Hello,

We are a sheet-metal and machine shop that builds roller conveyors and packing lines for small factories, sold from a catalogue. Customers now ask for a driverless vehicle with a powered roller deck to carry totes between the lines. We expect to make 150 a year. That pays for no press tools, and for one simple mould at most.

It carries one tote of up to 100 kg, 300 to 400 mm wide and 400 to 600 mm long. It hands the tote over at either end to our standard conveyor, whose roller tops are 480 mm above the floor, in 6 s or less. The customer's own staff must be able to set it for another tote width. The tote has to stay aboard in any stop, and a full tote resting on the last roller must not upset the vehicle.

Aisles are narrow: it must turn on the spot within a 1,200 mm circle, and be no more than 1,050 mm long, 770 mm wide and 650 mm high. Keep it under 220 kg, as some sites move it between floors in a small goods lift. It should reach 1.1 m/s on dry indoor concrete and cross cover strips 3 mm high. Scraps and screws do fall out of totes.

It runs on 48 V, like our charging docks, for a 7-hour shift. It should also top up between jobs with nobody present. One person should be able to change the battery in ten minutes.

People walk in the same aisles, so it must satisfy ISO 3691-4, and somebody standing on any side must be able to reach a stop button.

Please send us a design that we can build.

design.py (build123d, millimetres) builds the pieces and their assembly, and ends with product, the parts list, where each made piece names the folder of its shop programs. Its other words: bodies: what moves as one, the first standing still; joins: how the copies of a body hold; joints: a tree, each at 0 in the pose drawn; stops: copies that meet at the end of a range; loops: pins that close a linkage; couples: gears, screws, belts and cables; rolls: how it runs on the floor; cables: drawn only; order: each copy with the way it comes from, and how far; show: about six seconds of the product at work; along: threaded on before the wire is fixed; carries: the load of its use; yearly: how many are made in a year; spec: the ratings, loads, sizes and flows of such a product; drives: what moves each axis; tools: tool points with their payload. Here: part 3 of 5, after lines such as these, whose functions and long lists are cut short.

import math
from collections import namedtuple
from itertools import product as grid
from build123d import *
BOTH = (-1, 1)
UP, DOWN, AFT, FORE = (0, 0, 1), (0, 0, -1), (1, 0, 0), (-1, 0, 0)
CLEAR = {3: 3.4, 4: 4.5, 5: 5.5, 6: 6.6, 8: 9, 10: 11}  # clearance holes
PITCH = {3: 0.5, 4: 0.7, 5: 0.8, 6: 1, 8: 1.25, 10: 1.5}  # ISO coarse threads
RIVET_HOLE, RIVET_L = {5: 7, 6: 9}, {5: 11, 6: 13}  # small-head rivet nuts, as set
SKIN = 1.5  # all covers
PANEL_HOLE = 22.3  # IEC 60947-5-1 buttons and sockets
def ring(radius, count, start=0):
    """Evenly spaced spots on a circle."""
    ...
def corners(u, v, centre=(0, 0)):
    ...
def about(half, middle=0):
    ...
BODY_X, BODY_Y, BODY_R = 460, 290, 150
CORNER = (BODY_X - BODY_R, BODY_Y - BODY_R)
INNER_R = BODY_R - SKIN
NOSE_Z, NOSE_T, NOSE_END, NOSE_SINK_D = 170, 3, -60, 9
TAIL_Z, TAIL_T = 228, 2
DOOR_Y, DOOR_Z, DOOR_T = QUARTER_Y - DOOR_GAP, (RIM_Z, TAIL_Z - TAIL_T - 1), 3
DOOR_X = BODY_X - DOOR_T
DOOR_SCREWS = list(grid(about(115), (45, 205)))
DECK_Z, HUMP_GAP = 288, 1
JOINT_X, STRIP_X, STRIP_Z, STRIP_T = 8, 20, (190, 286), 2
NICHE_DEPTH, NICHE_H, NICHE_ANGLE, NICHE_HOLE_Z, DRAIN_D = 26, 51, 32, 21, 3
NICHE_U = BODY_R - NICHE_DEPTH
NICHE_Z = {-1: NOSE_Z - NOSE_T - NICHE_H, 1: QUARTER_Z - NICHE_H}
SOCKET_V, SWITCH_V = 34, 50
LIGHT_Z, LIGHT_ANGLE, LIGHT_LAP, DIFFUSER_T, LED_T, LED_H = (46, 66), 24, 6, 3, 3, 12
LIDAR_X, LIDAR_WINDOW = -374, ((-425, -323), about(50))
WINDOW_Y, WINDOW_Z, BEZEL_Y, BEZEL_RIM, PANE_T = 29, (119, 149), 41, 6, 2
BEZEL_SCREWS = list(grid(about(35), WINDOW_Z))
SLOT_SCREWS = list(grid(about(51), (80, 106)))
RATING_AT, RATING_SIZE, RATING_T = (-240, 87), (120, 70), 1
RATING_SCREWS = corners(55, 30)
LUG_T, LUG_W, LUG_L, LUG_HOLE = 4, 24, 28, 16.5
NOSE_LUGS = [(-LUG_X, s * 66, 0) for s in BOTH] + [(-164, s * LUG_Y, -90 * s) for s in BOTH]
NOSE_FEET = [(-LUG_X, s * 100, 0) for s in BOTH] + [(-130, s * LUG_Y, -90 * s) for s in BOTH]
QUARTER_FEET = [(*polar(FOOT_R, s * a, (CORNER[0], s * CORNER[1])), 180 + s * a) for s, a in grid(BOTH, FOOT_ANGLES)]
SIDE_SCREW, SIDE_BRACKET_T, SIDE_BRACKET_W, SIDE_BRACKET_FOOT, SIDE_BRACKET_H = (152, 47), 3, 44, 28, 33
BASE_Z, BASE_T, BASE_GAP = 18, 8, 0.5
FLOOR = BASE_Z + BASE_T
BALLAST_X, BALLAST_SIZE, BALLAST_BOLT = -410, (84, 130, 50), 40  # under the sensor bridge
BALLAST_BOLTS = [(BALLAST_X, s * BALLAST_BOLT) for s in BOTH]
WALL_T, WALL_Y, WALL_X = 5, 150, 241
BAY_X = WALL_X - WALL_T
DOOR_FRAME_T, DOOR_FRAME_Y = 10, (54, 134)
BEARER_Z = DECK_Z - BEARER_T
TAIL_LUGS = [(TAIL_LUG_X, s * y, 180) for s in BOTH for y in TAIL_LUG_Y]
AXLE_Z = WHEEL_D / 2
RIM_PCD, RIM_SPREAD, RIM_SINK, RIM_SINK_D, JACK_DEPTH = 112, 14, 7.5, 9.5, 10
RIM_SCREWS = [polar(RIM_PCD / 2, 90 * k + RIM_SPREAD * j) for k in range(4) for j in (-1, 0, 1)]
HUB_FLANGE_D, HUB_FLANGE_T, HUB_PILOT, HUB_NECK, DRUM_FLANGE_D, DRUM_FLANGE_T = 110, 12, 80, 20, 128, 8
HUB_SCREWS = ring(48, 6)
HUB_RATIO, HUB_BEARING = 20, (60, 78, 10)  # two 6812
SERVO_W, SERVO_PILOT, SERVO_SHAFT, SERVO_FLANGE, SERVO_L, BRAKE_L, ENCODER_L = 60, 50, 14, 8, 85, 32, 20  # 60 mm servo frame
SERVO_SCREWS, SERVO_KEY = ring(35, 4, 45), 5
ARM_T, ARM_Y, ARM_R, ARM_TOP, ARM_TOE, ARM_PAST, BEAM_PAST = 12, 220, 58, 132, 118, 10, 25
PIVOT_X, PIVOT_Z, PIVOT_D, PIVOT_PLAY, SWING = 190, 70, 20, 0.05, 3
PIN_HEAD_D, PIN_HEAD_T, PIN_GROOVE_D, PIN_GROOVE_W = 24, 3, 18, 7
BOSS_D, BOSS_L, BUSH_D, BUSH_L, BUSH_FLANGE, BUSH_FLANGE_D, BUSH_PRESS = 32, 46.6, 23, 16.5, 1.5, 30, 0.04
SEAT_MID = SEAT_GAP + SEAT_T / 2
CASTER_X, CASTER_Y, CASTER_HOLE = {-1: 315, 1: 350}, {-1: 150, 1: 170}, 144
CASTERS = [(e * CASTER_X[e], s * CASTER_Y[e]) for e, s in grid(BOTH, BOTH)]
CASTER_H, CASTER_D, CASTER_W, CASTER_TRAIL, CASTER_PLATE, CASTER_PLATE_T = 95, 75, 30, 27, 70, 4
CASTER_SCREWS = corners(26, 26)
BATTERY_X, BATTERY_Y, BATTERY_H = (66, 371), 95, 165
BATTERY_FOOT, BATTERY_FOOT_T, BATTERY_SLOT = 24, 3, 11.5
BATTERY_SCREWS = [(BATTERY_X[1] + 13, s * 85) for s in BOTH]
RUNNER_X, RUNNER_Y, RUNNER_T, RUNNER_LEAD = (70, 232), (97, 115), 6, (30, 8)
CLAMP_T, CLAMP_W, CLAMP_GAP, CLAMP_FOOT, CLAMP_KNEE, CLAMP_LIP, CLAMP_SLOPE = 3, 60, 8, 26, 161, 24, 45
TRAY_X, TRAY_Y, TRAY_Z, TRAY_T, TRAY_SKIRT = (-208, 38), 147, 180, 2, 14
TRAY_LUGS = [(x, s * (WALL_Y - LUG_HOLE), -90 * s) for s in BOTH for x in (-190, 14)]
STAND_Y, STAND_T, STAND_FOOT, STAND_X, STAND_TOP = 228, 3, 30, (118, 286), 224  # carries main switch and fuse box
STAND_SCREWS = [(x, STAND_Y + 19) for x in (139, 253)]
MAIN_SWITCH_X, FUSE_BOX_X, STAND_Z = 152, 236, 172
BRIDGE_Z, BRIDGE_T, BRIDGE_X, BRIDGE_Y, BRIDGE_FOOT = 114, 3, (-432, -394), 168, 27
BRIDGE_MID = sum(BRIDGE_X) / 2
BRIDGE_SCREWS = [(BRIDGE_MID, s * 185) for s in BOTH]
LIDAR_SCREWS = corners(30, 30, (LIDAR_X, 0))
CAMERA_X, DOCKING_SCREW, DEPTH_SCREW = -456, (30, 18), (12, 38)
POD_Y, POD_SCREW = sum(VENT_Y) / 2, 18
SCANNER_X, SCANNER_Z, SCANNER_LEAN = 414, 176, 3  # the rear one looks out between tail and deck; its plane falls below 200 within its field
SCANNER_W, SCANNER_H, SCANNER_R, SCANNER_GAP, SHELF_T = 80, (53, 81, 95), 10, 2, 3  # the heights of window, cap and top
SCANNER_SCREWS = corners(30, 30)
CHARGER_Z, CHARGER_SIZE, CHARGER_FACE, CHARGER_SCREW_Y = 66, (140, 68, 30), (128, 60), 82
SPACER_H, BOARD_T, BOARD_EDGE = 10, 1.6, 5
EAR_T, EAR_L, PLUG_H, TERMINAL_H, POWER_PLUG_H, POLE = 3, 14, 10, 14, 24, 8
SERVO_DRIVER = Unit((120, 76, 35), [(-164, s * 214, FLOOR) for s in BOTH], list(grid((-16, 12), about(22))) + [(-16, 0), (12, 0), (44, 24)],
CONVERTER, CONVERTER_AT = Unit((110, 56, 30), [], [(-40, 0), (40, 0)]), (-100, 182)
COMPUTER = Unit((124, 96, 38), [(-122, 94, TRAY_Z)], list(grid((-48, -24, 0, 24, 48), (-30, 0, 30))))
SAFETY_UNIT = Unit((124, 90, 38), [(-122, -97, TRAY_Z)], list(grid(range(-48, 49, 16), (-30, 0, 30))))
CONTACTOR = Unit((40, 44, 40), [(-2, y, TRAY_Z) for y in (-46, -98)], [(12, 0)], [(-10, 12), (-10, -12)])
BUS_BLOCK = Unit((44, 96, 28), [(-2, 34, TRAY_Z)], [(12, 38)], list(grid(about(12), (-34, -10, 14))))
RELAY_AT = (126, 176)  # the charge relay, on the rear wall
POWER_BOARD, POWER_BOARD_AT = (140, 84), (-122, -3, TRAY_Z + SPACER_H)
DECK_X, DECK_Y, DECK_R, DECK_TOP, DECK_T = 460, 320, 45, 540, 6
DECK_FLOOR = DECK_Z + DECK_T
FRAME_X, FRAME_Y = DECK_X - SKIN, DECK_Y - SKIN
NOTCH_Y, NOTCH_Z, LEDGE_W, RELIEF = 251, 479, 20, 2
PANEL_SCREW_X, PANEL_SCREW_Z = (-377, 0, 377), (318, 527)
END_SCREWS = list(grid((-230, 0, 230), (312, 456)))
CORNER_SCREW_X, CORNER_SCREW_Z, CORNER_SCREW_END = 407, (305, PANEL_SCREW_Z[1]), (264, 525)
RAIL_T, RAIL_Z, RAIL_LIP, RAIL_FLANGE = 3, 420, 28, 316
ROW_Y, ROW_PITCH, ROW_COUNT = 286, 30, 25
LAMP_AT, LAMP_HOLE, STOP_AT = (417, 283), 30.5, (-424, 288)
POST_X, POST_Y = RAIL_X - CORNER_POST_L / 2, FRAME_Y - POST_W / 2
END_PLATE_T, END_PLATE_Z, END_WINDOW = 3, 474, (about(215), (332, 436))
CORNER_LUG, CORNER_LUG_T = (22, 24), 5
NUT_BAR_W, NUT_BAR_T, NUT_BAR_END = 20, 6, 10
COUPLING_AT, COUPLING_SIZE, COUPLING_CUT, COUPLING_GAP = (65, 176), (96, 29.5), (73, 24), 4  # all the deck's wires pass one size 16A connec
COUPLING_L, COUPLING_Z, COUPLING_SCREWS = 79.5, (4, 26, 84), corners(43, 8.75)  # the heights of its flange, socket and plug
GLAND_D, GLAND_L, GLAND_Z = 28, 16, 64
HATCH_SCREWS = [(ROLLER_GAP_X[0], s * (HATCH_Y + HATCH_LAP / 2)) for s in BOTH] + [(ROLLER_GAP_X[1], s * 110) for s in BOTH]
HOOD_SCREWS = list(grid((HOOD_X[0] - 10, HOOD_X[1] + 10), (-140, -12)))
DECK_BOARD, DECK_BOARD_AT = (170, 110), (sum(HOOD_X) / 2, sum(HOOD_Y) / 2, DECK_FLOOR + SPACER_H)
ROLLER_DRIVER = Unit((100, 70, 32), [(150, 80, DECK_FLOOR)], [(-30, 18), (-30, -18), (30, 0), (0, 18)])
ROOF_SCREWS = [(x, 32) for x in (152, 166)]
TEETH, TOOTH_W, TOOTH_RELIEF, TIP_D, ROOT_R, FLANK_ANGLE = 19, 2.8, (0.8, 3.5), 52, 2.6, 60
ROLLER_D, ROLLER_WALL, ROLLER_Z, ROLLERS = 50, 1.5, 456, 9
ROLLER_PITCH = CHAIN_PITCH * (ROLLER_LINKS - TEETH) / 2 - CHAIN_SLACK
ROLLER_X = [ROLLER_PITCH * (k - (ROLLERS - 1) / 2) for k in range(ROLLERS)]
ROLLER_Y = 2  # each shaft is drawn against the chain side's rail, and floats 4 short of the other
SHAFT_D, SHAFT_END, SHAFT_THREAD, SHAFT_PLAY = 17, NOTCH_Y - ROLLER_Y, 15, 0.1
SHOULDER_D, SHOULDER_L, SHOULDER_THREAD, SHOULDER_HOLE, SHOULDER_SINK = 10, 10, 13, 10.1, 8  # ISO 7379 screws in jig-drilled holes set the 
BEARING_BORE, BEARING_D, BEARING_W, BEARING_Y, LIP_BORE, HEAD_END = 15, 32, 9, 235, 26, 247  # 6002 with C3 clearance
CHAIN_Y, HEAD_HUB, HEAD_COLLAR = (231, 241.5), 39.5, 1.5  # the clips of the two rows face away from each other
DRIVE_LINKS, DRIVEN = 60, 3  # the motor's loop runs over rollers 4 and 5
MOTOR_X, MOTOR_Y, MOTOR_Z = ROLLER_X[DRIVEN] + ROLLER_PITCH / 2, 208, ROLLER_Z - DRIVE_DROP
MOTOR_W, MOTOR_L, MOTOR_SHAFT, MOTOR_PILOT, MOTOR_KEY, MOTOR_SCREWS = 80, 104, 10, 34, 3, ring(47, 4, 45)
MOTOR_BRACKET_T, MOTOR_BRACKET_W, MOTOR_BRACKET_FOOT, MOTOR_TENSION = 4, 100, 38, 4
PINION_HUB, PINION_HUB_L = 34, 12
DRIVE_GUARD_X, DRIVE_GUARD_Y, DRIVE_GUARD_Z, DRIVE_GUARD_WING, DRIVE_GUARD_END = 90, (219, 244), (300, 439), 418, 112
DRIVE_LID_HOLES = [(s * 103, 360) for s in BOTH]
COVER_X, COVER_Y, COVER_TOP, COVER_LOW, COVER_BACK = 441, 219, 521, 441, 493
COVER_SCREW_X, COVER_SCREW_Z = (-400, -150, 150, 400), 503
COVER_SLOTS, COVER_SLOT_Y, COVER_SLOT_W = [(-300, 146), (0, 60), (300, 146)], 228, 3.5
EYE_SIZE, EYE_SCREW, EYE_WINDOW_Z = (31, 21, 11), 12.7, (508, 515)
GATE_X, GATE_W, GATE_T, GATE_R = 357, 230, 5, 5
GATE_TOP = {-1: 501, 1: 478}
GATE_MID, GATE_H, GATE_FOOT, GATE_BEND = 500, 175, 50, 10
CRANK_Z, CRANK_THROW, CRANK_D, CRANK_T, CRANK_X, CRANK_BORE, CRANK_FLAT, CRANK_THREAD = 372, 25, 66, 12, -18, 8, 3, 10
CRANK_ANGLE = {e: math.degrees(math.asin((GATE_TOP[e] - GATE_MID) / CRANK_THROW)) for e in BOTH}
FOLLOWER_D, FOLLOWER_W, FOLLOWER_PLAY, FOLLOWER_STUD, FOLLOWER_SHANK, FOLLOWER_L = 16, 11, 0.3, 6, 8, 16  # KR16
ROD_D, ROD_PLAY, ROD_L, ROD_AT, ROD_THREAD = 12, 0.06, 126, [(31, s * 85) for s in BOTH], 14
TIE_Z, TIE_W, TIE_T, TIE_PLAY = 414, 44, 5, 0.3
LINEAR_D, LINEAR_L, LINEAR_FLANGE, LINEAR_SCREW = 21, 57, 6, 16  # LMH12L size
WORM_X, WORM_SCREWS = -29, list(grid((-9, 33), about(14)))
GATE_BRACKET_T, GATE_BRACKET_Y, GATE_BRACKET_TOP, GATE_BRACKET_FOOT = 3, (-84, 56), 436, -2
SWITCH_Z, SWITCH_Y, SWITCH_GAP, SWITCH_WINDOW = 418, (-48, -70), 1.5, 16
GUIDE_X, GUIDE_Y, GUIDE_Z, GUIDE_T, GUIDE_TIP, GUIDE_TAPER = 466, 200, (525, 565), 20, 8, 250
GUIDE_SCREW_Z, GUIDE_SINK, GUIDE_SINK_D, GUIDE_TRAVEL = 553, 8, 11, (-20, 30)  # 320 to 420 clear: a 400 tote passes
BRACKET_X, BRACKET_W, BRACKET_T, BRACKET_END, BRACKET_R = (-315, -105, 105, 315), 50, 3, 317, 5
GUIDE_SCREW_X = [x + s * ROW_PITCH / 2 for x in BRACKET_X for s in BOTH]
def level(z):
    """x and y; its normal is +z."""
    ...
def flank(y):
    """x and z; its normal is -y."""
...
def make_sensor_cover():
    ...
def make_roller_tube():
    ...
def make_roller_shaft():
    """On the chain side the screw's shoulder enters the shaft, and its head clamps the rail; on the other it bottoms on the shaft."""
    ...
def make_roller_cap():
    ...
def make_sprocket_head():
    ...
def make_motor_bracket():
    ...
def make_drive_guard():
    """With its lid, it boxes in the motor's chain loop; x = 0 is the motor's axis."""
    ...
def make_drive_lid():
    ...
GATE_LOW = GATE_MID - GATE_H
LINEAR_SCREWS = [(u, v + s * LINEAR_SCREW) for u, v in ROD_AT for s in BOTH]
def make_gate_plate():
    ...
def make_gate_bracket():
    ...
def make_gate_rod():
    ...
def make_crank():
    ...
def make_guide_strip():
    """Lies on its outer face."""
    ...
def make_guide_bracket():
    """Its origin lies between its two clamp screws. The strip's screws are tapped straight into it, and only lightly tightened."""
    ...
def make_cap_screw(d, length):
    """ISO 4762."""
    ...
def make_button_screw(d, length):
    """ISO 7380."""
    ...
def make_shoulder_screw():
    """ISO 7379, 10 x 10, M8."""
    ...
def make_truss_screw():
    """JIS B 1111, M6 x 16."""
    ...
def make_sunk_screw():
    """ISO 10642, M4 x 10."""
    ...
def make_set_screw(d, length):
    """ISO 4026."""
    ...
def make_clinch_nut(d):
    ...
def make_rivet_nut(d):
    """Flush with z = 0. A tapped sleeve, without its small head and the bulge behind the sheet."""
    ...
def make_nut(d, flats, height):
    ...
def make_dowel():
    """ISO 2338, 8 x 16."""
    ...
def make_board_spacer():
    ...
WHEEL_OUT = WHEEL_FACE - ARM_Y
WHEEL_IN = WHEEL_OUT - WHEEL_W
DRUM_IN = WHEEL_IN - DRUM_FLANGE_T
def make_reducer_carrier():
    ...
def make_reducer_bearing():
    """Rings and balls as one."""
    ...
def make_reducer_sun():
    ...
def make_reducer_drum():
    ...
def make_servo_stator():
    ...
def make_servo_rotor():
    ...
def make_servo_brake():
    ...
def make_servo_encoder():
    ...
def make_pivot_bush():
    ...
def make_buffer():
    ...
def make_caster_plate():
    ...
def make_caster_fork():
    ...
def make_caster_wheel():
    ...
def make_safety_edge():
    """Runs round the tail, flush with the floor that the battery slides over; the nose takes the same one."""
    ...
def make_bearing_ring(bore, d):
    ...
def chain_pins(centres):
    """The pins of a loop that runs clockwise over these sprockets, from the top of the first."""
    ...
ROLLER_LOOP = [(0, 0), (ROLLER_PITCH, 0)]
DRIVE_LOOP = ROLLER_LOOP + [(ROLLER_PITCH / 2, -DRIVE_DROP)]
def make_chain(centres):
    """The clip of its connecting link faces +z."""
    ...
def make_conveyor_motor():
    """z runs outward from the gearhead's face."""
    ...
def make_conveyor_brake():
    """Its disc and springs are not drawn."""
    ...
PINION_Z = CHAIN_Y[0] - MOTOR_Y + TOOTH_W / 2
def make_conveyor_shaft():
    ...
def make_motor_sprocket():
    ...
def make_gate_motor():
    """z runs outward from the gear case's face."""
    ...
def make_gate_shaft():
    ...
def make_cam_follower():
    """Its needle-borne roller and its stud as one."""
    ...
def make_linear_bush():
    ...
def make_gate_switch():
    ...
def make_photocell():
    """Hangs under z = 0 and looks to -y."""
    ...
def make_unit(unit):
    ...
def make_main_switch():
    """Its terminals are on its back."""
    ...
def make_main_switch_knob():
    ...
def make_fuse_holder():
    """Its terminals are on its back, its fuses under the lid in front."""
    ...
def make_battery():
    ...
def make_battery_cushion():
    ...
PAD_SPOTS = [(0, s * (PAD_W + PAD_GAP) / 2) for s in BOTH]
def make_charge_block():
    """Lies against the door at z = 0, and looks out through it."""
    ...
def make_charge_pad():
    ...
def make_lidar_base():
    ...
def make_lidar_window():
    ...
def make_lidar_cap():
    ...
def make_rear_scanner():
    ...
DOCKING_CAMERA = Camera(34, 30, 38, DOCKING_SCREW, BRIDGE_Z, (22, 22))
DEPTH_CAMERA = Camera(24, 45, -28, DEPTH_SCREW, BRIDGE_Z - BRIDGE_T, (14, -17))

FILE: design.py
def make_camera(camera):
    """Stands on z = 0, or hangs from it if its height is negative, and looks to -x."""
    depth, half, height, screw, _, socket = camera
    with BuildPart() as part:
        block(level(0), (0, depth), about(half), height, 3)
        holes(across(0), [(s * half / 2, height / 2) for s in BOTH], 12, 1)
        holes(level(0), [(screw[0], s * screw[1]) for s in BOTH], 4, math.copysign(8, height))
        plugs(flank(-half), [socket])
    return part.part


POD_H, POD_HALF, POD_PLUG_Z = 38, 18, 28


def make_pod(grille):
    with BuildPart() as part:
        block(level(0), about(POD_HALF), about(31), POD_H, 3)
        holes(level(0), [(0, s * POD_SCREW) for s in BOTH], 4, 8)
        if grille:
            slots(level(POD_H), [(0, y) for y in range(-24, 25, 6)], 24, 3, -2)
        plugs(across(POD_HALF), [(0, POD_PLUG_Z)])
    return part.part


def make_light_strip():
    with BuildPart() as part:
        curved_strip(INNER_R - DIFFUSER_T, LED_T, about(LED_H / 2, sum(LIGHT_Z) / 2), LIGHT_ANGLE)
    return part.part


BARREL_D, BARREL_THREAD, BARREL_L, LEGEND_T = 22, 12, 24, 0.5


def barrel():
    """What a 22 mm button or socket has behind its panel."""
    pegs(level(0), [(0, 0)], BARREL_D, -BARREL_THREAD)
    pegs(level(0), [(0, 0)], BARREL_D - 3, -BARREL_L)


def make_stop_body():
    with BuildPart() as part:
        barrel()
        pegs(level(0), [(0, 0)], 26, 3)
    return part.part


def make_stop_head():
    with BuildPart() as part:
        turned([(0, 3), (11.5, 3), (11.5, 7), (15.5, 9), (15.5, 14, 2), (0, 15)])
        holes(level(8), ring(16.2, 18), 2.6, 8)
    return part.part


def make_stop_legend():
    with BuildPart() as part:
        sleeve(PANEL_HOLE, 56, (0, LEGEND_T))
    return part.part


def make_key_switch():
    with BuildPart() as part:
        barrel()
        turned([(0, 0), (13, 0), (13, 2), (9, 5), (0, 5)])
        block(flank(1), about(4), (5, 9), 2)
        pegs(flank(1), [(0, 13)], 12, 2)
    return part.part


def make_push_button():
    with BuildPart() as part:
        barrel()
        turned([(0, 0), (13, 0), (13, 2), (10, 3), (9, 3), (9, 4), (0, 4.5)])
    return part.part


def make_panel_socket(cap=False):
    with BuildPart() as part:
        barrel()
        block(level(0), about(15), about(15), 2, 2)
        sleeve(15, 21, (2, 7))
        pegs(level(2), corners(11.5, 11.5), 4, 1)
        if cap:  # it hangs by its strap, and lies on the niche's floor
            lying = flank(0.5 - NICHE_HOLE_Z)
            pegs(lying, [(0, 18)], 24, -7)
            block(lying, about(3), (2, 13), -2)
            block(level(2), about(3), (0.5 - NICHE_HOLE_Z, -11), 2)
    return part.part


LAMP_THREAD = 16


def make_lamp_base():
    with BuildPart() as part:
        pegs(level(0), [(0, 0)], 50, 13)
        pegs(level(0), [(0, 0)], 30, -LAMP_THREAD)
    return part.part


def make_lamp_dome():
    with BuildPart() as part:
        turned([(0, 13), (24.5, 13), (24.5, 38, 21), (0, 38)])
    return part.part


def make_deck_socket():
    """The bulkhead housing; its insert is wired from below. Contacts and locking lever are not drawn."""
    with BuildPart() as part:
        (length, width), (flange, top, _) = COUPLING_SIZE, COUPLING_Z
        block(level(0), about(length / 2), about(width / 2), flange, 3)
        block(level(0), about(COUPLING_L / 2), about(width / 2), top, 4)
        window(level(top), about(COUPLING_CUT[0] / 2), about(COUPLING_CUT[1] / 2), -14, 2)
        holes(level(0), COUPLING_SCREWS, CLEAR[3], flange)
    return part.part


def make_deck_plug():
    """The hood, with a five-hole gland in its end."""
    with BuildPart() as part:
        _, low, top = COUPLING_Z
        block(level(low), about(COUPLING_L / 2), about(COUPLING_SIZE[1] / 2), top - low, 4)
        fillet(part.edges().group_by(Axis.Z)[-1], 3)
        block(level(low), about(COUPLING_CUT[0] / 2 - 0.1), about(COUPLING_CUT[1] / 2 - 0.1), -13, 2)
        pegs(across(0), [(0, GLAND_Z)], GLAND_D, COUPLING_L / 2 + GLAND_L)
    return part.part


CLIP_ROOM, CLIP_WALL, CLIP_L = (20, 13), 1.2, 12


def make_cable_clip():
    """The cables run along x. Drawn shut, without its latch."""
    with BuildPart() as part:
        block(across(-CLIP_L / 2), about(CLIP_ROOM[0] / 2 + CLIP_WALL), (0, CLIP_ROOM[1] + CLIP_WALL), CLIP_L, 1)
        window(across(-CLIP_L / 2), about(CLIP_ROOM[0] / 2), (CLIP_WALL, CLIP_ROOM[1]), CLIP_L, 0.5)
    return part.part


# Places
CORNERS = [spot(e * CORNER[0], s * CORNER[1], 0, math.degrees(math.atan2(s, e))) for e, s in grid(BOTH, BOTH)]  # +x points out of the corner
NICHES = [corner * across(NICHE_U).location * Pos(0, NICHE_Z[e]) for corner, e in zip(CORNERS, (-1, -1, 1, 1))]
SOCKETS = [NICHES[0] * Pos(v, NICHE_HOLE_Z) for v in about(SOCKET_V)] + [NICHES[3] * Pos(-SOCKET_V, NICHE_HOLE_Z)]
PUSH_BUTTONS = [NICHES[2] * Pos(SWITCH_V, NICHE_HOLE_Z), NICHES[3] * Pos(SOCKET_V, NICHE_HOLE_Z)]
KEY_SWITCH = NICHES[1] * Pos(SWITCH_V, NICHE_HOLE_Z)
HALVES = [Rot(0, 0, 180), Location()]  # what is drawn for the right side or the rear, turned to the left or the front
LEGENDS = [half * Pos(*STOP_AT, DECK_TOP) for half in HALVES]
STOPS = [NICHES[k] * Pos(0, NICHE_HOLE_Z) for k in (1, 2)] + [place * Pos(0, 0, LEGEND_T) for place in LEGENDS]
LAMPS = [half * Pos(*LAMP_AT, DECK_TOP) for half in HALVES]
BEHIND = Rot(180, 0, 0)
PANEL_NUTS = [p * BEHIND * Pos(0, 0, SKIN) for p in SOCKETS + PUSH_BUTTONS + [KEY_SWITCH] + STOPS[:2]] + [p * BEHIND * Pos(0, 0, RAIL_T) for p in LEGENDS]
DOOR = across(DOOR_X).location
SCANNER_AT = Pos(SCANNER_X, 0, SCANNER_Z) * Rot(0, SCANNER_LEAN, 0)
CHARGER_AT = DOOR * Pos(0, CHARGER_Z)
CHARGE_PADS = [CHARGER_AT * Pos(u, v, DOOR_T) for u, v in PAD_SPOTS]
ON_STAND = [at((x, STAND_Y + STAND_T, STAND_Z), (0, 1, 0), UP) for x in (MAIN_SWITCH_X, FUSE_BOX_X)]
RELAY = at((WALL_X, *RELAY_AT), AFT, UP)
CONVERTERS = [at((CONVERTER_AT[0], s * (WALL_Y + WALL_T), CONVERTER_AT[1]), (0, s, 0)) for s in BOTH]
COUPLING = Pos(*COUPLING_AT, DECK_Z)
FRONT = at((-BODY_X, 0, 0), FORE)
RATING = flank(-BODY_Y).location * Pos(*RATING_AT)
DRIVES = [at((0, s * ARM_Y, AXLE_Z), (0, s, 0), (-s, 0, 0)) for s in BOTH]
PINS = [p * at((0, 0, PIVOT_Z), (0, 1, 0)) for p in PIVOTS]
SEATS = [p * Pos(0, s * SEAT_MID, FLOOR) for p in PIVOTS for s in BOTH]
ROLLER_AXES = [at((x, ROLLER_Y, ROLLER_Z), (0, 1, 0), FORE) for x in ROLLER_X]
BEARINGS = [axis * Pos(0, 0, s * (BEARING_Y + BEARING_W / 2) - BEARING_W / 2) for axis in ROLLER_AXES for s in BOTH]
LOOPS = [flank(CHAIN_Y[(k + DRIVEN) % 2]).location * Pos(x, ROLLER_Z) * Rot(180 * ((k + DRIVEN) % 2), 0, 0) for k, x in enumerate(ROLLER_X[:-1])]
MOTOR = at((MOTOR_X, MOTOR_Y, MOTOR_Z), (0, 1, 0), FORE)
LOWEST_PIN = min(chain_pins(DRIVE_LOOP), key=lambda p: p[1])
PINION = MOTOR * Rot(0, 0, math.degrees(math.atan2(LOWEST_PIN[0] - DRIVE_LOOP[2][0], LOWEST_PIN[1] - DRIVE_LOOP[2][1])))
GATE_FRAMES = [half * Pos(GATE_X, 0, 0) for half in HALVES]
GATES = [frame * Pos(0, 0, GATE_TOP[e] - GATE_MID) for frame, e in zip(GATE_FRAMES, BOTH)]
WORMS = [frame * at((WORM_X, 0, CRANK_Z), AFT) for frame in GATE_FRAMES]
GATE_SHAFTS = [worm * Rot(0, 0, CRANK_ANGLE[e]) for worm, e in zip(WORMS, BOTH)]
CRANKS = [shaft * Pos(0, 0, CRANK_X - WORM_X) for shaft in GATE_SHAFTS]
FOLLOWERS = [crank * Pos(CRANK_THROW, 0, CRANK_T) for crank in CRANKS]
GATE_SWITCHES = [frame * at((-GATE_T / 2 - SWITCH_GAP, y, SWITCH_Z), AFT) for frame in GATE_FRAMES for y in SWITCH_Y]
PHOTOCELLS = [HALVES[0] * Pos(-x, COVER_SLOT_Y, COVER_TOP - SKIN) for x, _ in COVER_SLOTS]
GUIDES = [half * flank(GUIDE_Y).location * Pos(0, GUIDE_Z[0]) for half in HALVES]
SPACERS = [Pos(x, y, centre[2] - SPACER_H) for size, centre in ((POWER_BOARD, POWER_BOARD_AT), (DECK_BOARD, DECK_BOARD_AT)) for x, y in board_holes(size, centre)]
COVER_FIXINGS = [half * at((x, NOTCH_Y, COVER_SCREW_Z), (0, 1, 0)) for half in HALVES for x in COVER_SCREW_X]
CLAMP = Pos(BATTERY_X[0], 0, FLOOR) * HALVES[0]
CUSHION = CLAMP * Pos(CLAMP_GAP, 0, CLAMP_KNEE) * Rot(0, 180 + CLAMP_SLOPE, 0) * Pos(CLAMP_LIP / 2, 0, 0)
ROLLER_BOLTS = [at((x, y, ROLLER_Z), (0, s, 0)) for x in ROLLER_X for s, y in ((-1, ROLLER_Y - SHAFT_END - SHOULDER_L), (1, NOTCH_Y + RAIL_T))]
SIDE_FIXINGS = [at((SIDE_SCREW[0], s * BODY_Y, SIDE_SCREW[1]), (0, s, 0)) for s in BOTH]
SHELL_FIXINGS = [FRONT * Pos(*p) for p in BEZEL_SCREWS + SLOT_SCREWS] + [RATING * Pos(*p) for p in RATING_SCREWS]
END_FIXINGS = [half * at((DECK_X, y, z), AFT) for half in HALVES for y, z in END_SCREWS]
CORNER_FIXINGS = [half * at((CORNER_SCREW_X, s * DECK_Y, z), (0, s, 0)) for half in HALVES for s in BOTH for z in CORNER_SCREW_Z]
PANEL_FIXINGS = [half * at((x, DECK_Y, z), (0, 1, 0)) for half in HALVES for x, z in grid(PANEL_SCREW_X, PANEL_SCREW_Z)]
DRIVE_LID = at((MOTOR_X, DRIVE_GUARD_Y[1], 0), (0, 1, 0), FORE)
UNDER_SKIN = Pos(0, 0, -SKIN)
LEFT, RIGHT = (0, -1, 0), (0, 1, 0)
CLIPS = {  # what each is stuck on
    "Base plate-1": [spot(-270, -72, FLOOR)] + [spot(-180, y, FLOOR, 90) for y in about(70)],
    "Frame wall-1": [at((x, -WALL_Y - WALL_T, z), LEFT, AFT) for x, z in ((-160, 242), (-5, 229), (140, 218), (230, 157), (230, 194))]
    + [at((x, -WALL_Y - WALL_T, z), LEFT, UP) for x, z in ((-188, 200), (-18, 208))] + [at((-110, -WALL_Y, 160), RIGHT, AFT)],
    "Frame wall-2": [at((60, WALL_Y + WALL_T, 138), RIGHT, AFT), at((-110, WALL_Y, 160), LEFT, AFT)]
    + [at((x, WALL_Y + WALL_T, z), RIGHT, UP) for x, z in ((-184, 200), (-19, 190), (52, 200), (138, 200))],
    "Front wall-1": [at((-WALL_X, -78, 150), FORE, UP), at((-WALL_X, 140, 137), FORE, RIGHT)] + [at((-BAY_X, y, 150), AFT, UP) for y in about(52)],
    "Door frame-1": [at((DOOR_X - DOOR_FRAME_T, -118, 160), FORE, UP)],
    "Deck plate-1": [spot(x, y, DECK_FLOOR) for x, y in ((-330, 204), (-280, -279), (-250, -202), (-110, 204), (-100, -279), (-100, -202), (40, -279), (40, -202), (90, 204), (260, -202), (290, -239), (300, 283), (330, 181))]
    + [spot(x, y, DECK_FLOOR, 90) for x, y in ((-424, 250), (-300, -120), (-300, 10), (228, 80), (228, 130), (300, -130), (424, -250), (424, -80), (424, 100))],
    "Roller rail-1": [at((x + ROLLER_PITCH / 2, -NOTCH_Y, ROLLER_Z), RIGHT, UP) for x in ROLLER_X[1::3]] + [at((x, -268, RAIL_Z), DOWN) for x in (-290, -150, -20)],
}


def pair(low, high):
    """The places of a half that lies between these heights: turned over on the left, as drawn on the right."""
    return [Pos(0, 0, high) * BEHIND, Pos(0, 0, low)]


def on_level(z, spots, way=UP):
    return [at((x, y, z), way) for x, y in spots]


if __name__ == "__main__":
    m3x6, m4x8, m5x8, m5x10, m5x12, m6x16 = (make_button_screw(*size) for size in ((3, 6), (4, 8), (5, 8), (5, 10), (5, 12), (6, 16)))
    clinch_m3, clinch_m4, rivet_m5, rivet_m6 = make_clinch_nut(3), make_clinch_nut(4), make_rivet_nut(5), make_rivet_nut(6)
    cap_m5x10, cap_m5x16, cap_m6x12, truss = make_cap_screw(5, 10), make_cap_screw(5, 16), make_cap_screw(6, 12), make_truss_screw()

    def many(piece, places):
        return [place * piece for place in places]

    def units(unit):
        return many(make_unit(unit), [Pos(*p) for p in unit.spots])

    assembly = Compound(children=[
        Pos(0, 0, BASE_Z) * make_base_plate(),  # Base plate-1
        *many(make_frame_wall(), [flank(y).location for y in (-WALL_Y, WALL_Y + WALL_T)]),  # Frame wall
        across(-WALL_X).location * make_front_wall(),  # Front wall-1
        across(BAY_X).location * make_rear_wall(),  # Rear wall-1
        *many(make_door_frame(), [at((DOOR_X, 0, 0), FORE), at((DOOR_X - DOOR_FRAME_T, 0, 0), AFT)]),  # Door frame
        *many(make_battery_runner(), pair(FLOOR, FLOOR + RUNNER_T)),  # Battery runner
        *many(make_deck_bearer(), [at((0, -WALL_Y, DECK_Z), DOWN), Pos(0, WALL_Y, BEARER_Z)]),  # Deck bearer
        *many(make_dowel(), on_level(BEARER_Z, DOWELS)),  # Dowel
        *many(make_dowel(), on_level(BASE_Z, SEAT_DOWELS)),  # Seat dowel
        *many(make_buffer(), on_level(FLOOR, BUFFERS)),  # Buffer
        *many(make_pivot_seat(), SEATS),  # Pivot seat
        *many(make_button_screw(8, 20), on_level(BASE_Z, SEAT_BOLTS, DOWN)),  # Seat bolt
        Pos(BALLAST_X, 0, FLOOR) * make_ballast_block(),  # Ballast block-1
        *many(make_button_screw(8, 20), on_level(BASE_Z, BALLAST_BOLTS, DOWN)),  # Ballast bolt
        *many(make_set_screw(6, 12), [p * Pos(0, 0, PIVOT_Z - FLOOR + PIN_GROOVE_D / 2 + 12) for p in SEATS]),  # Pin screw
        *many(make_pivot_pin(), PINS),  # Pivot pin
        *many(make_pivot_boss(), PINS),  # Pivot boss
        *many(make_pivot_bush(), [p * turn * Pos(0, 0, BOSS_L / 2) for p in PINS for turn in (BEHIND, Location())]),  # Pivot bush
        *many(make_rocker_arm(), [flank(y).location for y in (ARM_T - ARM_Y, ARM_Y)]),  # Rocker arm
        across(-CASTER_X[-1] - ARM_T / 2).location * make_caster_beam(),  # Caster beam-1
        *many(make_caster_pad(), on_level(CASTER_H, CASTERS)),  # Caster pad
        *many(make_caster_plate(), on_level(0, CASTERS)),  # Caster plate
        *many(make_caster_fork(), on_level(0, CASTERS)),  # Caster fork
        *many(make_caster_wheel(), [at((x + CASTER_TRAIL, y, CASTER_D / 2), (0, 1, 0)) for x, y in CASTERS]),  # Caster wheel
        *many(cap_m6x12, on_level(CASTER_H - CASTER_PLATE_T, [(x + u, y + v) for x, y in CASTERS for u, v in CASTER_SCREWS], DOWN)),  # Caster screw
        *many(make_reducer_carrier(), DRIVES),  # Reducer carrier
        *many(make_reducer_bearing(), [p * Pos(0, 0, DRUM_IN + 1) for p in DRIVES]),  # Inner hub bearing
        *many(make_reducer_bearing(), [p * Pos(0, 0, DRUM_IN + 1 + HUB_BEARING[2]) for p in DRIVES]),  # Outer hub bearing
        *many(make_reducer_sun(), DRIVES),  # Reducer sun
        *many(make_reducer_drum(), DRIVES),  # Reducer drum
        *many(make_cap_screw(6, 20), [p * at((u, v, -ARM_T), DOWN) for p in DRIVES for u, v in HUB_SCREWS]),  # Reducer screw
        *many(make_servo_stator(), DRIVES),  # Servo stator
        *many(make_servo_rotor(), DRIVES),  # Servo rotor
        *many(make_servo_brake(), DRIVES),  # Servo brake
        *many(make_servo_encoder(), DRIVES),  # Servo encoder
        *many(cap_m5x16, [p * at((u, v, -HUB_NECK - SERVO_FLANGE), DOWN) for p in DRIVES for u, v in SERVO_SCREWS]),  # Servo screw
        *many(make_wheel_rim(), [p * Pos(0, 0, WHEEL_IN) for p in DRIVES]),  # Wheel rim
        *many(make_tyre(), [p * Pos(0, 0, WHEEL_IN) for p in DRIVES]),  # Tyre
        *many(make_cap_screw(5, 45), [p * Pos(u, v, WHEEL_OUT - RIM_SINK) for p in DRIVES for u, v in RIM_SCREWS]),  # Rim screw
        *many(make_wheel_guard(), HALVES),  # Wheel guard
        *many(m5x8, on_level(FLOOR + SKIN, GUARD_SCREWS)),  # Guard screw
        *many(make_side_bracket(), [spot(SIDE_SCREW[0], s * (BODY_Y - SKIN), FLOOR, 90 - 90 * s) for s in BOTH]),  # Side bracket
        *many(rivet_m5, [p * UNDER_SKIN for p in SIDE_FIXINGS]),  # Side nut
        *many(cap_m5x10, on_level(FLOOR + SIDE_BRACKET_T, SIDE_BRACKET_SCREWS)),  # Side bracket screw
        Location() * make_battery(),  # Battery-1
        CLAMP * make_battery_clamp(),  # Battery clamp-1
        CUSHION * make_battery_cushion(),  # Battery cushion-1
        *many(cap_m5x10, on_level(FLOOR + CLAMP_T, CLAMP_SCREWS) + on_level(FLOOR + BATTERY_FOOT_T, BATTERY_SCREWS)),  # Battery screw
        Location() * make_switch_stand(),  # Switch stand-1
        *many(cap_m5x10, on_level(FLOOR + STAND_T, STAND_SCREWS)),  # Stand screw
        ON_STAND[0] * make_main_switch(),  # Main switch-1
        ON_STAND[0] * make_main_switch_knob(),  # Main switch knob-1
        ON_STAND[1] * make_fuse_holder(),  # Fuse holder-1
        *many(m4x8, [at((x, STAND_Y + STAND_T + EAR_T, z), RIGHT) for x, z in STAND_UNIT_SCREWS]),  # Switch screw
        RELAY * make_unit(CONTACTOR),  # Charge relay-1
        *many(m4x8, [at((WALL_X + EAR_T, y, z), AFT) for y, z in RELAY_SCREWS]),  # Relay screw
        *units(SERVO_DRIVER),  # Servo driver
        *many(make_unit(CONVERTER), CONVERTERS),  # Converter
        *many(m4x8, [at((x, s * (WALL_Y + WALL_T + EAR_T), z), (0, s, 0)) for s in BOTH for x, z in CONVERTER_SCREWS]),  # Converter screw
        *many(m4x8, on_level(FLOOR + EAR_T, BAY_SCREWS)),  # Bay screw
        Location() * make_electrical_tray(),  # Electrical tray-1
        *many(clinch_m4, on_level(TRAY_Z - TRAY_T, TRAY_UNIT_SCREWS, DOWN)),  # Unit nut
        *many(clinch_m3, on_level(TRAY_Z - TRAY_T, board_holes(POWER_BOARD, POWER_BOARD_AT), DOWN)),  # Spacer nut
        *many(m4x8, on_level(TRAY_Z, [p[:2] for p in TRAY_LUGS])),  # Tray screw
        *units(COMPUTER),  # Computer
        *units(SAFETY_UNIT),  # Safety controller
        *units(CONTACTOR),  # Contactor
        *units(BUS_BLOCK),  # Bus block
        *many(m4x8, on_level(TRAY_Z + EAR_T, TRAY_UNIT_SCREWS)),  # Unit screw
        *many(make_board_spacer(), SPACERS),  # Board spacer
        Pos(*POWER_BOARD_AT) * make_power_board(),  # Power board-1
        Pos(*DECK_BOARD_AT) * make_deck_board(),  # Deck board-1
        *many(m3x6, [p * Pos(0, 0, SPACER_H + BOARD_T) for p in SPACERS]),  # Board screw
        Location() * make_sensor_bridge(),  # Sensor bridge-1
        *many(cap_m5x10, on_level(FLOOR + BRIDGE_T, BRIDGE_SCREWS)),  # Bridge screw
        Pos(LIDAR_X, 0, 0) * make_lidar_base(),  # Lidar base-1
        Pos(LIDAR_X, 0, 0) * make_lidar_window(),  # Lidar window-1
        Pos(LIDAR_X, 0, 0) * make_lidar_cap(),  # Lidar cap-1
        Pos(CAMERA_X, 0, DOCKING_CAMERA.z) * make_camera(DOCKING_CAMERA),  # Docking camera-1
        Pos(CAMERA_X, 0, DEPTH_CAMERA.z) * make_camera(DEPTH_CAMERA),  # Depth camera-1
        Pos(BRIDGE_MID, -POD_Y, BRIDGE_Z) * make_pod(False),  # Radio-1
        Pos(BRIDGE_MID, POD_Y, BRIDGE_Z) * make_pod(True),  # Speaker-1

        *many(m4x8, on_level(BRIDGE_Z - BRIDGE_T, LIDAR_SCREWS + CAMERA_SCREWS + POD_SCREWS, DOWN)),  # Sensor screw
        *many(m4x8, on_level(BRIDGE_Z, DEPTH_SCREWS)),  # Depth camera screw
        DOOR * make_tail_door(),  # Tail door-1
        SCANNER_AT * Pos(0, 0, -SHELF_T) * make_scanner_shelf(),  # Scanner shelf-1
        SCANNER_AT * make_rear_scanner(),  # Rear scanner-1
        *many(m4x8, [SCANNER_AT * p for p in on_level(-SHELF_T, SCANNER_SCREWS, DOWN)]),  # Scanner screw
        CHARGER_AT * make_charge_block(),  # Charge block-1
        CHARGE_PADS[1] * make_charge_pad(),  # Plus pad-1
        CHARGE_PADS[0] * make_charge_pad(),  # Minus pad-1
        *many(m5x10, [DOOR * Pos(u, v, DOOR_T) for u, v in CHARGER_SCREWS]),  # Charge block screw
        *many(m5x10, [DOOR * Pos(u, v, DOOR_T) for u, v in DOOR_SCREWS]),  # Door screw
        Location() * make_nose_shell(),  # Nose shell-1
        *many(clinch_m3, [p * UNDER_SKIN * BEHIND for p in SHELL_FIXINGS]),  # Shell nut
        *many(make_tail_corner(), [p * Rot(0, 0, -45) for p in CORNERS[2:]]),  # Tail corner
        *many(make_shell_foot(), [spot(x, y, FLOOR, turn) for x, y, turn in NOSE_FEET + QUARTER_FEET]),  # Shell foot
        *many(cap_m5x10, on_level(FLOOR + LUG_T, FOOT_SCREWS)),  # Foot screw
        *many(make_top_lug(), [spot(x, y, z - LUG_T, turn) for lugs, z in ((NOSE_LUGS, NOSE_Z - NOSE_T), (TAIL_LUGS, TAIL_Z - TAIL_T), (TRAY_LUGS, TRAY_Z - TRAY_T)) for x, y, turn in lugs]),  # Top lug
        *many(make_niche_floor(), [p * Pos(0, 0, NICHE_Z[e] - SKIN) for p, e in zip(CORNERS, (-1, -1, 1, 1))]),  # Niche floor
        *many(make_socket_wall(), [NICHES[0], NICHES[3]]),  # Socket wall
        *many(make_button_wall(), [NICHES[1], NICHES[2]]),  # Button wall
        *many(make_diffuser(), CORNERS),  # Diffuser
        *many(make_light_strip(), CORNERS),  # Light strip
        SOCKETS[0] * make_panel_socket(cap=True),  # Service socket-1
        *many(make_panel_socket(), SOCKETS[1:]),  # Panel socket
        *many(make_push_button(), PUSH_BUTTONS),  # Push button
        KEY_SWITCH * make_key_switch(),  # Key switch-1
        *many(make_stop_body(), STOPS),  # Stop button
        *many(make_stop_head(), STOPS),  # Stop mushroom
        *many(make_stop_legend(), LEGENDS),  # Stop legend
        *many(make_nut(BARREL_D, 26, 4), PANEL_NUTS),  # Panel nut
        FRONT * make_window_pane(),  # Window pane-1
        FRONT * Pos(0, 0, PANE_T) * make_window_bezel(),  # Window bezel-1
        *many(make_button_screw(3, 8), [FRONT * Pos(u, v, PANE_T + SKIN) for u, v in BEZEL_SCREWS]),  # Bezel screw
        FRONT * make_slot_plate(),  # Slot plate-1
        *many(m3x6, [FRONT * Pos(u, v, SKIN) for u, v in SLOT_SCREWS]),  # Slot plate screw
        RATING * make_rating_plate(),  # Rating plate-1
        *many(m3x6, [RATING * Pos(u, v, RATING_T) for u, v in RATING_SCREWS]),  # Rating plate screw
        *many(make_safety_edge(), HALVES),  # Safety edge
        Pos(0, 0, NOSE_Z - NOSE_T) * make_left_nose_top(),  # Left nose top-1
        Pos(0, 0, NOSE_Z - NOSE_T) * make_right_nose_top(),  # Right nose top-1
        *many(make_prow(), pair(NOSE_Z, DECK_Z - HUMP_GAP)),  # Prow
        *many(make_sunk_screw(), on_level(NOSE_Z, [p[:2] for p in NOSE_LUGS])),  # Nose screw
        Location() * make_left_tail_shell(),  # Left tail shell-1
        Location() * make_right_tail_shell(),  # Right tail shell-1
        *many(make_tail_top(), pair(TAIL_Z - TAIL_T, TAIL_Z)),  # Tail top
        *many(make_hump_wall(), pair(TAIL_Z, DECK_Z - HUMP_GAP)),  # Hump wall
        *many(make_arch_ring(), [half * at((0, BODY_Y, AXLE_Z), (0, 1, 0), FORE) for half in HALVES]),  # Arch ring
        *many(make_joint_strip(), [half * flank(BODY_Y - SKIN).location * Pos(0, STRIP_Z[0]) for half in HALVES]),  # Joint strip
        *many(m4x8, on_level(TAIL_Z, [p[:2] for p in TAIL_LUGS])),  # Tail screw
        *many(m5x12, SIDE_FIXINGS),  # Side screw
        Pos(0, 0, DECK_Z) * make_deck_plate(),  # Deck plate-1
        *many(make_cap_screw(10, 16), on_level(DECK_FLOOR, DECK_BOLTS)),  # Deck bolt
        COUPLING * make_deck_socket(),  # Deck socket-1
        COUPLING * make_deck_plug(),  # Deck plug-1
        *many(make_button_screw(3, 10), [COUPLING * Pos(u, v, COUPLING_Z[0]) for u, v in COUPLING_SCREWS]),  # Socket screw
        Pos(0, 0, DECK_FLOOR) * make_hatch_lid(),  # Hatch lid-1
        Location() * make_board_hood(),  # Board hood-1
        *many(make_button_screw(4, 6), on_level(DECK_FLOOR + SKIN, HATCH_SCREWS + HOOD_SCREWS)),  # Hood screw
        *many(make_cable_clip(), [place for places in CLIPS.values() for place in places]),  # Cable clip
        *many(make_corner_post(), [spot(e * POST_X, s * POST_Y, DECK_FLOOR, 90 - 90 * e) for s, e in grid(BOTH, BOTH)]),  # Corner post
        *many(make_middle_post(), [Pos(0, s * POST_Y, DECK_FLOOR) for s in BOTH]),  # Middle post
        *many(make_roller_rail(), HALVES),  # Roller rail
        *many(make_nut_bar(), [half * Pos(0, ROW_Y, DECK_TOP - RAIL_T - NUT_BAR_T) for half in HALVES]),  # Nut bar
        *many(make_rod_tie(), [half * Pos(POST_X, 0, TIE_Z) for half in HALVES]),  # Rod tie
        *many(rivet_m6, [p * UNDER_SKIN for p in END_FIXINGS]),  # End nut
        *many(rivet_m5, [p * UNDER_SKIN for p in CORNER_FIXINGS]),  # Corner nut
        *many(rivet_m6, [p * UNDER_SKIN for p in PANEL_FIXINGS]),  # Frame nut
        *many(make_end_plate(), [half * across(FRAME_X - END_PLATE_T).location for half in HALVES]),  # End plate
        *many(make_corner_lug(), [at((e * (FRAME_X - CORNER_LUG_T / 2), s * CORNER_SCREW_END[0], CORNER_SCREW_END[1]), (s, 0, 0)) for s, e in grid(BOTH, BOTH)]),  # Corner lug
        *many(make_gate_bracket(), GATE_FRAMES),  # Gate bracket
        *many(make_cap_screw(6, 10), on_level(DECK_FLOOR + GATE_BRACKET_T, GATE_BRACKET_SCREWS)),  # Gate bracket screw
        *many(make_gate_motor(), WORMS),  # Gate motor
        *many(make_gate_shaft(), GATE_SHAFTS),  # Gate motor shaft
        *many(m4x8, [p * Pos(u, v, GATE_BRACKET_T) for p in WORMS for u, v in WORM_SCREWS]),  # Gate motor screw
        *many(make_crank(), CRANKS),  # Crank
        *many(make_set_screw(5, 10), [p * at((-CRANK_FLAT - 10, 0, CRANK_T / 2), FORE) for p in CRANKS]),  # Crank screw
        *many(make_cam_follower(), FOLLOWERS),  # Cam follower
        *many(make_nut(FOLLOWER_STUD, 10, 3), [p * Pos(0, 0, -CRANK_T) * BEHIND for p in FOLLOWERS]),  # Follower nut
        *many(make_gate_switch(), GATE_SWITCHES),  # Gate switch
        *many(make_nut(8, 13, 4), [p * Pos(0, 0, WORM_X + GATE_T / 2 + SWITCH_GAP + z) for p in GATE_SWITCHES for z in (-4, GATE_BRACKET_T)]),  # Switch nut
        *many(make_gate_rod(), on_level(DECK_FLOOR, ROD_SPOTS)),  # Gate rod
        *many(m6x16, on_level(DECK_Z, ROD_SPOTS, DOWN)),  # Rod screw
        *many(make_gate_plate(), GATES),  # Gate plate
        *many(make_linear_bush(), [p * Pos(u, v, GATE_LOW + GATE_T) for p in GATES for u, v in ROD_AT]),  # Linear bush
        *many(make_cap_screw(4, 10), [p * Pos(u, v, GATE_LOW + GATE_T + LINEAR_FLANGE) for p in GATES for u, v in LINEAR_SCREWS]),  # Bush screw
        Pos(MOTOR_X, MOTOR_Y, DECK_FLOOR) * make_motor_bracket(),  # Motor bracket-1
        *many(make_cap_screw(6, 10), on_level(DECK_FLOOR + MOTOR_BRACKET_T, MOTOR_BRACKET_SCREWS)),  # Motor bracket screw
        MOTOR * make_conveyor_motor(),  # Conveyor motor-1
        MOTOR * make_conveyor_brake(),  # Conveyor brake-1
        PINION * make_conveyor_shaft(),  # Conveyor motor shaft-1
        *many(make_cap_screw(5, 12), [MOTOR * Pos(u, v, MOTOR_BRACKET_T) for u, v in MOTOR_SCREWS]),  # Conveyor motor screw
        PINION * make_motor_sprocket(),  # Motor sprocket-1
        PINION * at((MOTOR_SHAFT / 2 + 10, 0, PINION_Z - TOOTH_W - PINION_HUB_L + 5), AFT) * make_set_screw(5, 10),  # Sprocket screw-1
        Pos(MOTOR_X, 0, 0) * make_drive_guard(),  # Drive guard-1
        *many(m5x8, on_level(DECK_FLOOR + SKIN, DRIVE_GUARD_SCREWS)),  # Drive guard screw
        *many(clinch_m4, [DRIVE_LID * Pos(*p) * UNDER_SKIN * BEHIND for p in DRIVE_LID_HOLES]),  # Drive lid nut
        DRIVE_LID * make_drive_lid(),  # Drive lid-1
        *many(make_button_screw(4, 6), [DRIVE_LID * Pos(*p, SKIN) for p in DRIVE_LID_HOLES]),  # Drive lid screw
        *units(ROLLER_DRIVER),  # Conveyor driver
        *many(m4x8, on_level(DECK_FLOOR + EAR_T, ears(ROLLER_DRIVER))),  # Driver screw
        Location() * make_driver_roof(),  # Driver roof-1
        *many(make_button_screw(4, 6), on_level(DECK_FLOOR + SKIN, ROOF_SCREWS)),  # Roof screw
        *many(make_roller_tube(), ROLLER_AXES),  # Roller tube
        *many(make_roller_shaft(), ROLLER_AXES),  # Roller shaft
        *many(make_roller_cap(), [p * BEHIND for p in ROLLER_AXES]),  # Roller cap
        *many(make_sprocket_head(), [p * Rot(0, 0, 180 * ((k + DRIVEN) % 2)) for k, p in enumerate(ROLLER_AXES)]),  # Sprocket head
        *many(make_bearing_ring(BEARING_BORE, 20.4), BEARINGS),  # Bearing inner ring
        *many(make_bearing_ring(21, BEARING_D), BEARINGS),  # Bearing outer ring
        *many(make_shoulder_screw(), ROLLER_BOLTS),  # Roller bolt
        *many(make_chain(ROLLER_LOOP), LOOPS[:DRIVEN] + LOOPS[DRIVEN + 1:]),  # Roller chain
        LOOPS[DRIVEN] * make_chain(DRIVE_LOOP),  # Drive chain-1
        HALVES[0] * make_sensor_cover(),  # Sensor cover-1
        HALVES[1] * make_chain_cover(),  # Chain cover-1
        *many(clinch_m4, [p * BEHIND * Pos(0, 0, SKIN) for p in COVER_FIXINGS]),  # Cover nut
        *many(m4x8, [p * Pos(0, 0, RAIL_T) for p in COVER_FIXINGS]),  # Cover screw
        *many(make_photocell(), PHOTOCELLS),  # Photocell
        *many(m3x6, [p * Pos(s * EYE_SCREW, 0, SKIN) for p in PHOTOCELLS for s in BOTH]),  # Photocell screw
        *many(make_lamp_base(), LAMPS),  # Lamp base
        *many(make_lamp_dome(), LAMPS),  # Lamp dome
        *many(make_nut(30, 36, 5), [p * BEHIND * Pos(0, 0, RAIL_T) for p in LAMPS]),  # Lamp nut
        *many(make_end_cover(), HALVES),  # End cover
        *many(m6x16, END_FIXINGS),  # End screw
        *many(m5x10, [half * at((DECK_X, s * CORNER_SCREW_END[0], CORNER_SCREW_END[1]), AFT) for half in HALVES for s in BOTH]),  # Lug screw
        *many(m5x12, CORNER_FIXINGS),  # Corner screw
        *many(make_side_panel(), [half * flank(DECK_Y).location for half in HALVES]),  # Side panel
        *many(truss, PANEL_FIXINGS),  # Panel screw
        *many(make_guide_strip(), GUIDES),  # Guide strip
        *many(make_guide_bracket(), [half * Pos(x, ROW_Y, DECK_TOP) for half in HALVES for x in BRACKET_X]),  # Guide bracket
        *many(m5x12, [p * Pos(x, GUIDE_SCREW_Z - GUIDE_Z[0], GUIDE_SINK) for p in GUIDES for x in GUIDE_SCREW_X]),  # Guide screw
        *many(truss, [half * Pos(x, ROW_Y, DECK_TOP + BRACKET_T) for half in HALVES for x in GUIDE_SCREW_X]),  # Clamp screw
    ])


# The product
MILD, STRONG, SHEET, TURNING = "mild steel S235", "structural steel S355", "steel DC01", "free-cutting steel 11SMnPb30"
WHITE, BLACK, ZINC = "white paint", "black paint", "zinc steel"
SIDES, ENDS, HANDS = ("left", "right"), ("front", "rear"), ("Left", "Right")
CASTER_NAMES = [f"{end} {side} caster" for end, side in grid(ENDS, SIDES)]
MADE = {
    (MILD, BLACK): "Base plate, Frame wall, Front wall, Rear wall, Door frame, Battery runner, Deck bearer, Rocker arm, Caster beam, Caster pad, Pivot boss, Pivot seat, Sensor bridge, Ballast block",
    (MILD, WHITE): "Shell foot, Top lug, Left nose top, Right nose top, Tail door, Scanner shelf, Arch ring, Deck plate, Corner post, Middle post, Roller rail, Nut bar, Rod tie, End plate, Corner lug, Guide bracket",
    (MILD, ZINC): "Side bracket, Switch stand, Motor bracket, Gate bracket",
    (STRONG, WHITE): "Gate plate",
    (STRONG, ZINC): "Roller tube",
    (SHEET, WHITE): "Nose shell, Prow, Left tail shell, Right tail shell, Tail top, Hump wall, Tail corner, Niche floor, Socket wall, Button wall, Slot plate, Side panel, End cover, Chain cover, Sensor cover",
    (SHEET, BLACK): "Wheel guard",
    ("galvanised steel DX51D", ZINC): "Battery clamp, Electrical tray, Hatch lid, Board hood, Driver roof, Drive guard, Drive lid",
    (TURNING, ZINC): "Roller shaft, Roller cap",
    ("steel C45", "blackened steel"): "Sprocket head",
    ("steel C45", "steel"): "Pivot pin",
    ("hardened shaft steel", "steel"): "Gate rod",
    ("aluminium 6061-T6", BLACK): "Wheel rim",
    ("aluminium 6061-T6", "aluminium"): "Crank",
    ("aluminium 5052-H32", "aluminium"): "Window bezel",
    ("aluminium 5052-H32", BLACK): "Rating plate",
    ("rubber", "#d4561c plastic"): "Tyre",  # cast polyurethane, 85 Shore A
    ("HDPE", "#f1efe6 plastic"): "Guide strip",
    ("ABS", "black plastic"): "Joint strip",
    ("acrylic", "#aab4bc plastic"): "Diffuser",
    ("acrylic", "clear"): "Window pane",
    ("FR4", "green plastic"): "Power board, Deck board",
}
STANDARD = {  # every screw of the running gear, the rollers, the gates and the guides goes in with medium thread locker
    "ISO2338 8x16": "Dowel, Seat dowel",
    "ISO4762 M4x10": "Bush screw",
    "ISO4762 M5x10": "Side bracket screw, Battery screw, Stand screw, Bridge screw, Foot screw",
    "ISO4762 M5x12": "Conveyor motor screw",
    "ISO4762 M5x16": "Servo screw",
    "ISO4762 M5x45": "Rim screw",
    "ISO4762 M6x10": "Gate bracket screw, Motor bracket screw",
    "ISO4762 M6x12": "Caster screw",
    "ISO4762 M6x20": "Reducer screw",
    "ISO4762 M10x16": "Deck bolt",
    "ISO7380 M3x6": "Board screw, Photocell screw, Slot plate screw, Rating plate screw",
    "ISO7380 M3x8": "Bezel screw",
    "ISO7380 M3x10": "Socket screw",
    "ISO7380 M4x6": "Drive lid screw, Hood screw, Roof screw",
    "ISO7380 M4x8": "Bay screw, Converter screw, Unit screw, Tray screw, Switch screw, Relay screw, Scanner screw, Sensor screw, Depth camera screw, Tail screw, Gate motor screw, Driver screw, Cover screw",
    "ISO7380 M5x8": "Guard screw, Drive guard screw",
    "ISO7380 M5x10": "Lug screw, Door screw, Charge block screw",
    "ISO7380 M5x12": "Guide screw, Side screw, Corner screw",
    "ISO7380 M6x16": "Rod screw, End screw",
    "ISO7380 M8x20": "Seat bolt, Ballast bolt",
    "ISO10642 M4x10": "Nose screw",
    "ISO4026 M5x10": "Crank screw, Sprocket screw",
    "ISO4026 M6x12": "Pin screw",
    "ISO4035 M6": "Follower nut",
    "ISO4035 M8x1": "Switch nut",
    "CLINCH M3": "Shell nut, Spacer nut",
    "CLINCH M4": "Cover nut, Unit nut, Drive lid nut",
    "BEARING 6002": "Bearing inner ring, Bearing outer ring",
}
SERVO = "servo motor 48 V 400 W, 1.27 N m, 3000 rpm, with 24 V 7 W spring holding brake, 1.5 N m, and SIL 2 encoder"
REDUCER = "planetary hub reducer 20:1, sealed, with wheel bearings"
CASTER = "swivel castor 75 mm, polyurethane, 150 kg"
CONVEYOR_MOTOR = "brushless gear motor 24 V 60 W, 30:1, 100 rpm, with Hall sensors and 7 W spring brake, 9 N m at the output"
GATE_MOTOR = "self-locking worm gear motor 5840, 24 V 30 W, 30 rpm, 4 N m"
LIDAR = "safety laser scanner 24 V 7 W, 270 degrees, type 3, PL d, two OSSDs, with navigation data"
STOP = "emergency stop button 22 mm, two NC contacts, 24 V 3 A"
LAMP = "dome lamp 50 mm, M30, LED 24 V 2 W"
CHARGER = "charging contact block 60 V 40 A"
ISOLATOR = "battery isolator 60 V 100 A, lockable"
CONTACTS = "DC contactor 80 V 100 A, 24 V 4 W coil with suppressor, with mirror contact"
CONNECTOR = "keyed rectangular connector, size 16A, 25 poles of 10 A, with locking lever"
CHAIN = "roller chain 05B-1, {} links, with connecting link"


def thread(d, start, end, male=False, pitch=None):
    return {"male": male, "d": d, "pitch": pitch or PITCH[d], "from": list(start), "to": list(end)}


def tapped(d, spots, z0, z1):
    return [thread(d, (x, y, z0), (x, y, z1)) for x, y in spots]


def stud(d, length, pitch=None):
    return [thread(d, (0, 0, 0), (0, 0, -length), True, pitch)]


def bought(name, finish, material, grams, threads=()):
    return {"bought": name, "finish": finish, "material": material, "grams": grams, **({"threads": list(threads)} if threads else {})}


def copies(name, count=1, group=1):
    """The names of the group-th run of so many copies."""
    return [f"{name}-{k + 1}" for k in range((group - 1) * count, group * count)]


def the(group, *pieces):
    """The group-th copy of each piece, or its group-th run where a count follows the name."""
    return [name for p in pieces for name in (copies(p, 1, group) if isinstance(p, str) else copies(*p, group))]


def put(names, way=UP, travel=40):
    return {"put": [names] if isinstance(names, str) else names, "from": list(way), "travel": travel}


def group(name, steps, way, travel):
    return [{"group": name, "steps": steps}, put("@" + name, way, travel)]


def slid(name, steps, *path):
    return [{"group": name, "steps": steps}, {"put": ["@" + name], "path": list(path)}]


def outward(place, sign=1):
    return [round(sign * v, 6) for v in place.z_axis.direction]


def side(k):
    """Outward on the k-th side: 1 is left, 2 is right."""
    return 0, BOTH[k - 1], 0


def inward(k):
    return 0, -BOTH[k - 1], 0


def hinge(name, on, point, axis, **more):
    return {"name": name, "type": "hinge", "on": on, "moves": name, "at": list(point), "axis": list(axis), **more}


BARREL = stud(BARREL_D, BARREL_THREAD, 1.5)
pieces = {name: {"folder": name.lower().replace(" ", "_"), "material": material, "finish": finish} for (material, finish), names in MADE.items() for name in names.split(", ")}
pieces |= {name: {"bought": standard} for standard, names in STANDARD.items() for name in names.split(", ")}
pieces["Slot plate screw"]["finish"], pieces["Rim screw"]["finish"] = WHITE, "blackened steel"
for name in "Rating plate screw, Bezel screw, Photocell screw, Nose screw, Tail screw, Side screw, Lug screw, Corner screw, End screw, Guide screw, Door screw, Charge block screw".split(", "):
    pieces[name]["finish"] = "stainless steel"
pieces |= {name: bought("truss head screw M6x16, JIS B 1111", "stainless steel", "stainless steel 304", 6, stud(6, 16)) for name in ("Panel screw", "Clamp screw")}
for d, names in ((5, ("Side nut", "Corner nut")), (6, ("End nut", "Frame nut"))):
    pieces |= {name: bought(f"knurled small-head rivet nut M{d}", ZINC, "steel", d - 3, tapped(d, [(0, 0)], 0, -RIVET_L[d])) for name in names}
pieces |= {
    "Servo stator": bought(SERVO, BLACK, "aluminium", 950),
    "Servo rotor": bought(SERVO, "steel", "steel", 350),
    "Servo brake": bought(SERVO, "dark grey paint", "steel", 420),
    "Servo encoder": bought(SERVO, "black plastic", "PC", 80),
    "Reducer carrier": bought(REDUCER, "blackened steel", "steel", 1900, tapped(6, HUB_SCREWS, 0, HUB_FLANGE_T) + tapped(5, SERVO_SCREWS, -HUB_NECK, 12 - HUB_NECK)),
    "Inner hub bearing": bought(REDUCER, "steel", "steel", 105),
    "Outer hub bearing": bought(REDUCER, "steel", "steel", 105),
    "Reducer sun": bought(REDUCER, "steel", "steel", 130),
    "Reducer drum": bought(REDUCER, "#1c1c1f paint", "steel", 1600, tapped(5, RIM_SCREWS, WHEEL_IN, DRUM_IN)),
    "Pivot bush": bought("flanged plain bush 20 x 23 x 16.5", "bronze", "sintered bronze", 16),
    "Buffer": bought("rubber buffer 20 x 15, M6 stud", "black rubber", "rubber", 10, stud(6, BASE_T)),
    "Caster plate": bought(CASTER, ZINC, "steel", 260),
    "Caster fork": bought(CASTER, ZINC, "steel", 240),
    "Caster wheel": bought(CASTER, "#b8481c plastic", "TPU", 220),
    "Safety edge": bought("pressure-sensitive safety edge, hollow profile 9 x 11, switches at 1 of 6 mm, two-wire, 24 V", "black rubber", "rubber EPDM", 220),

    "Battery": bought("LiFePO4 battery 48 V 25 Ah, 50 A, 75 A for 10 s, with BMS, thermistor, CAN, handle and foot", "#2a4f8f paint", "steel", 13500),
    "Battery cushion": bought("self-adhesive sponge rubber pad 60 x 20 x 6", "black rubber", "rubber EPDM", 4),
    "Main switch": bought(ISOLATOR, "black plastic", "PA6", 170),
    "Main switch knob": bought(ISOLATOR, "#b3121b plastic", "PA6", 20),
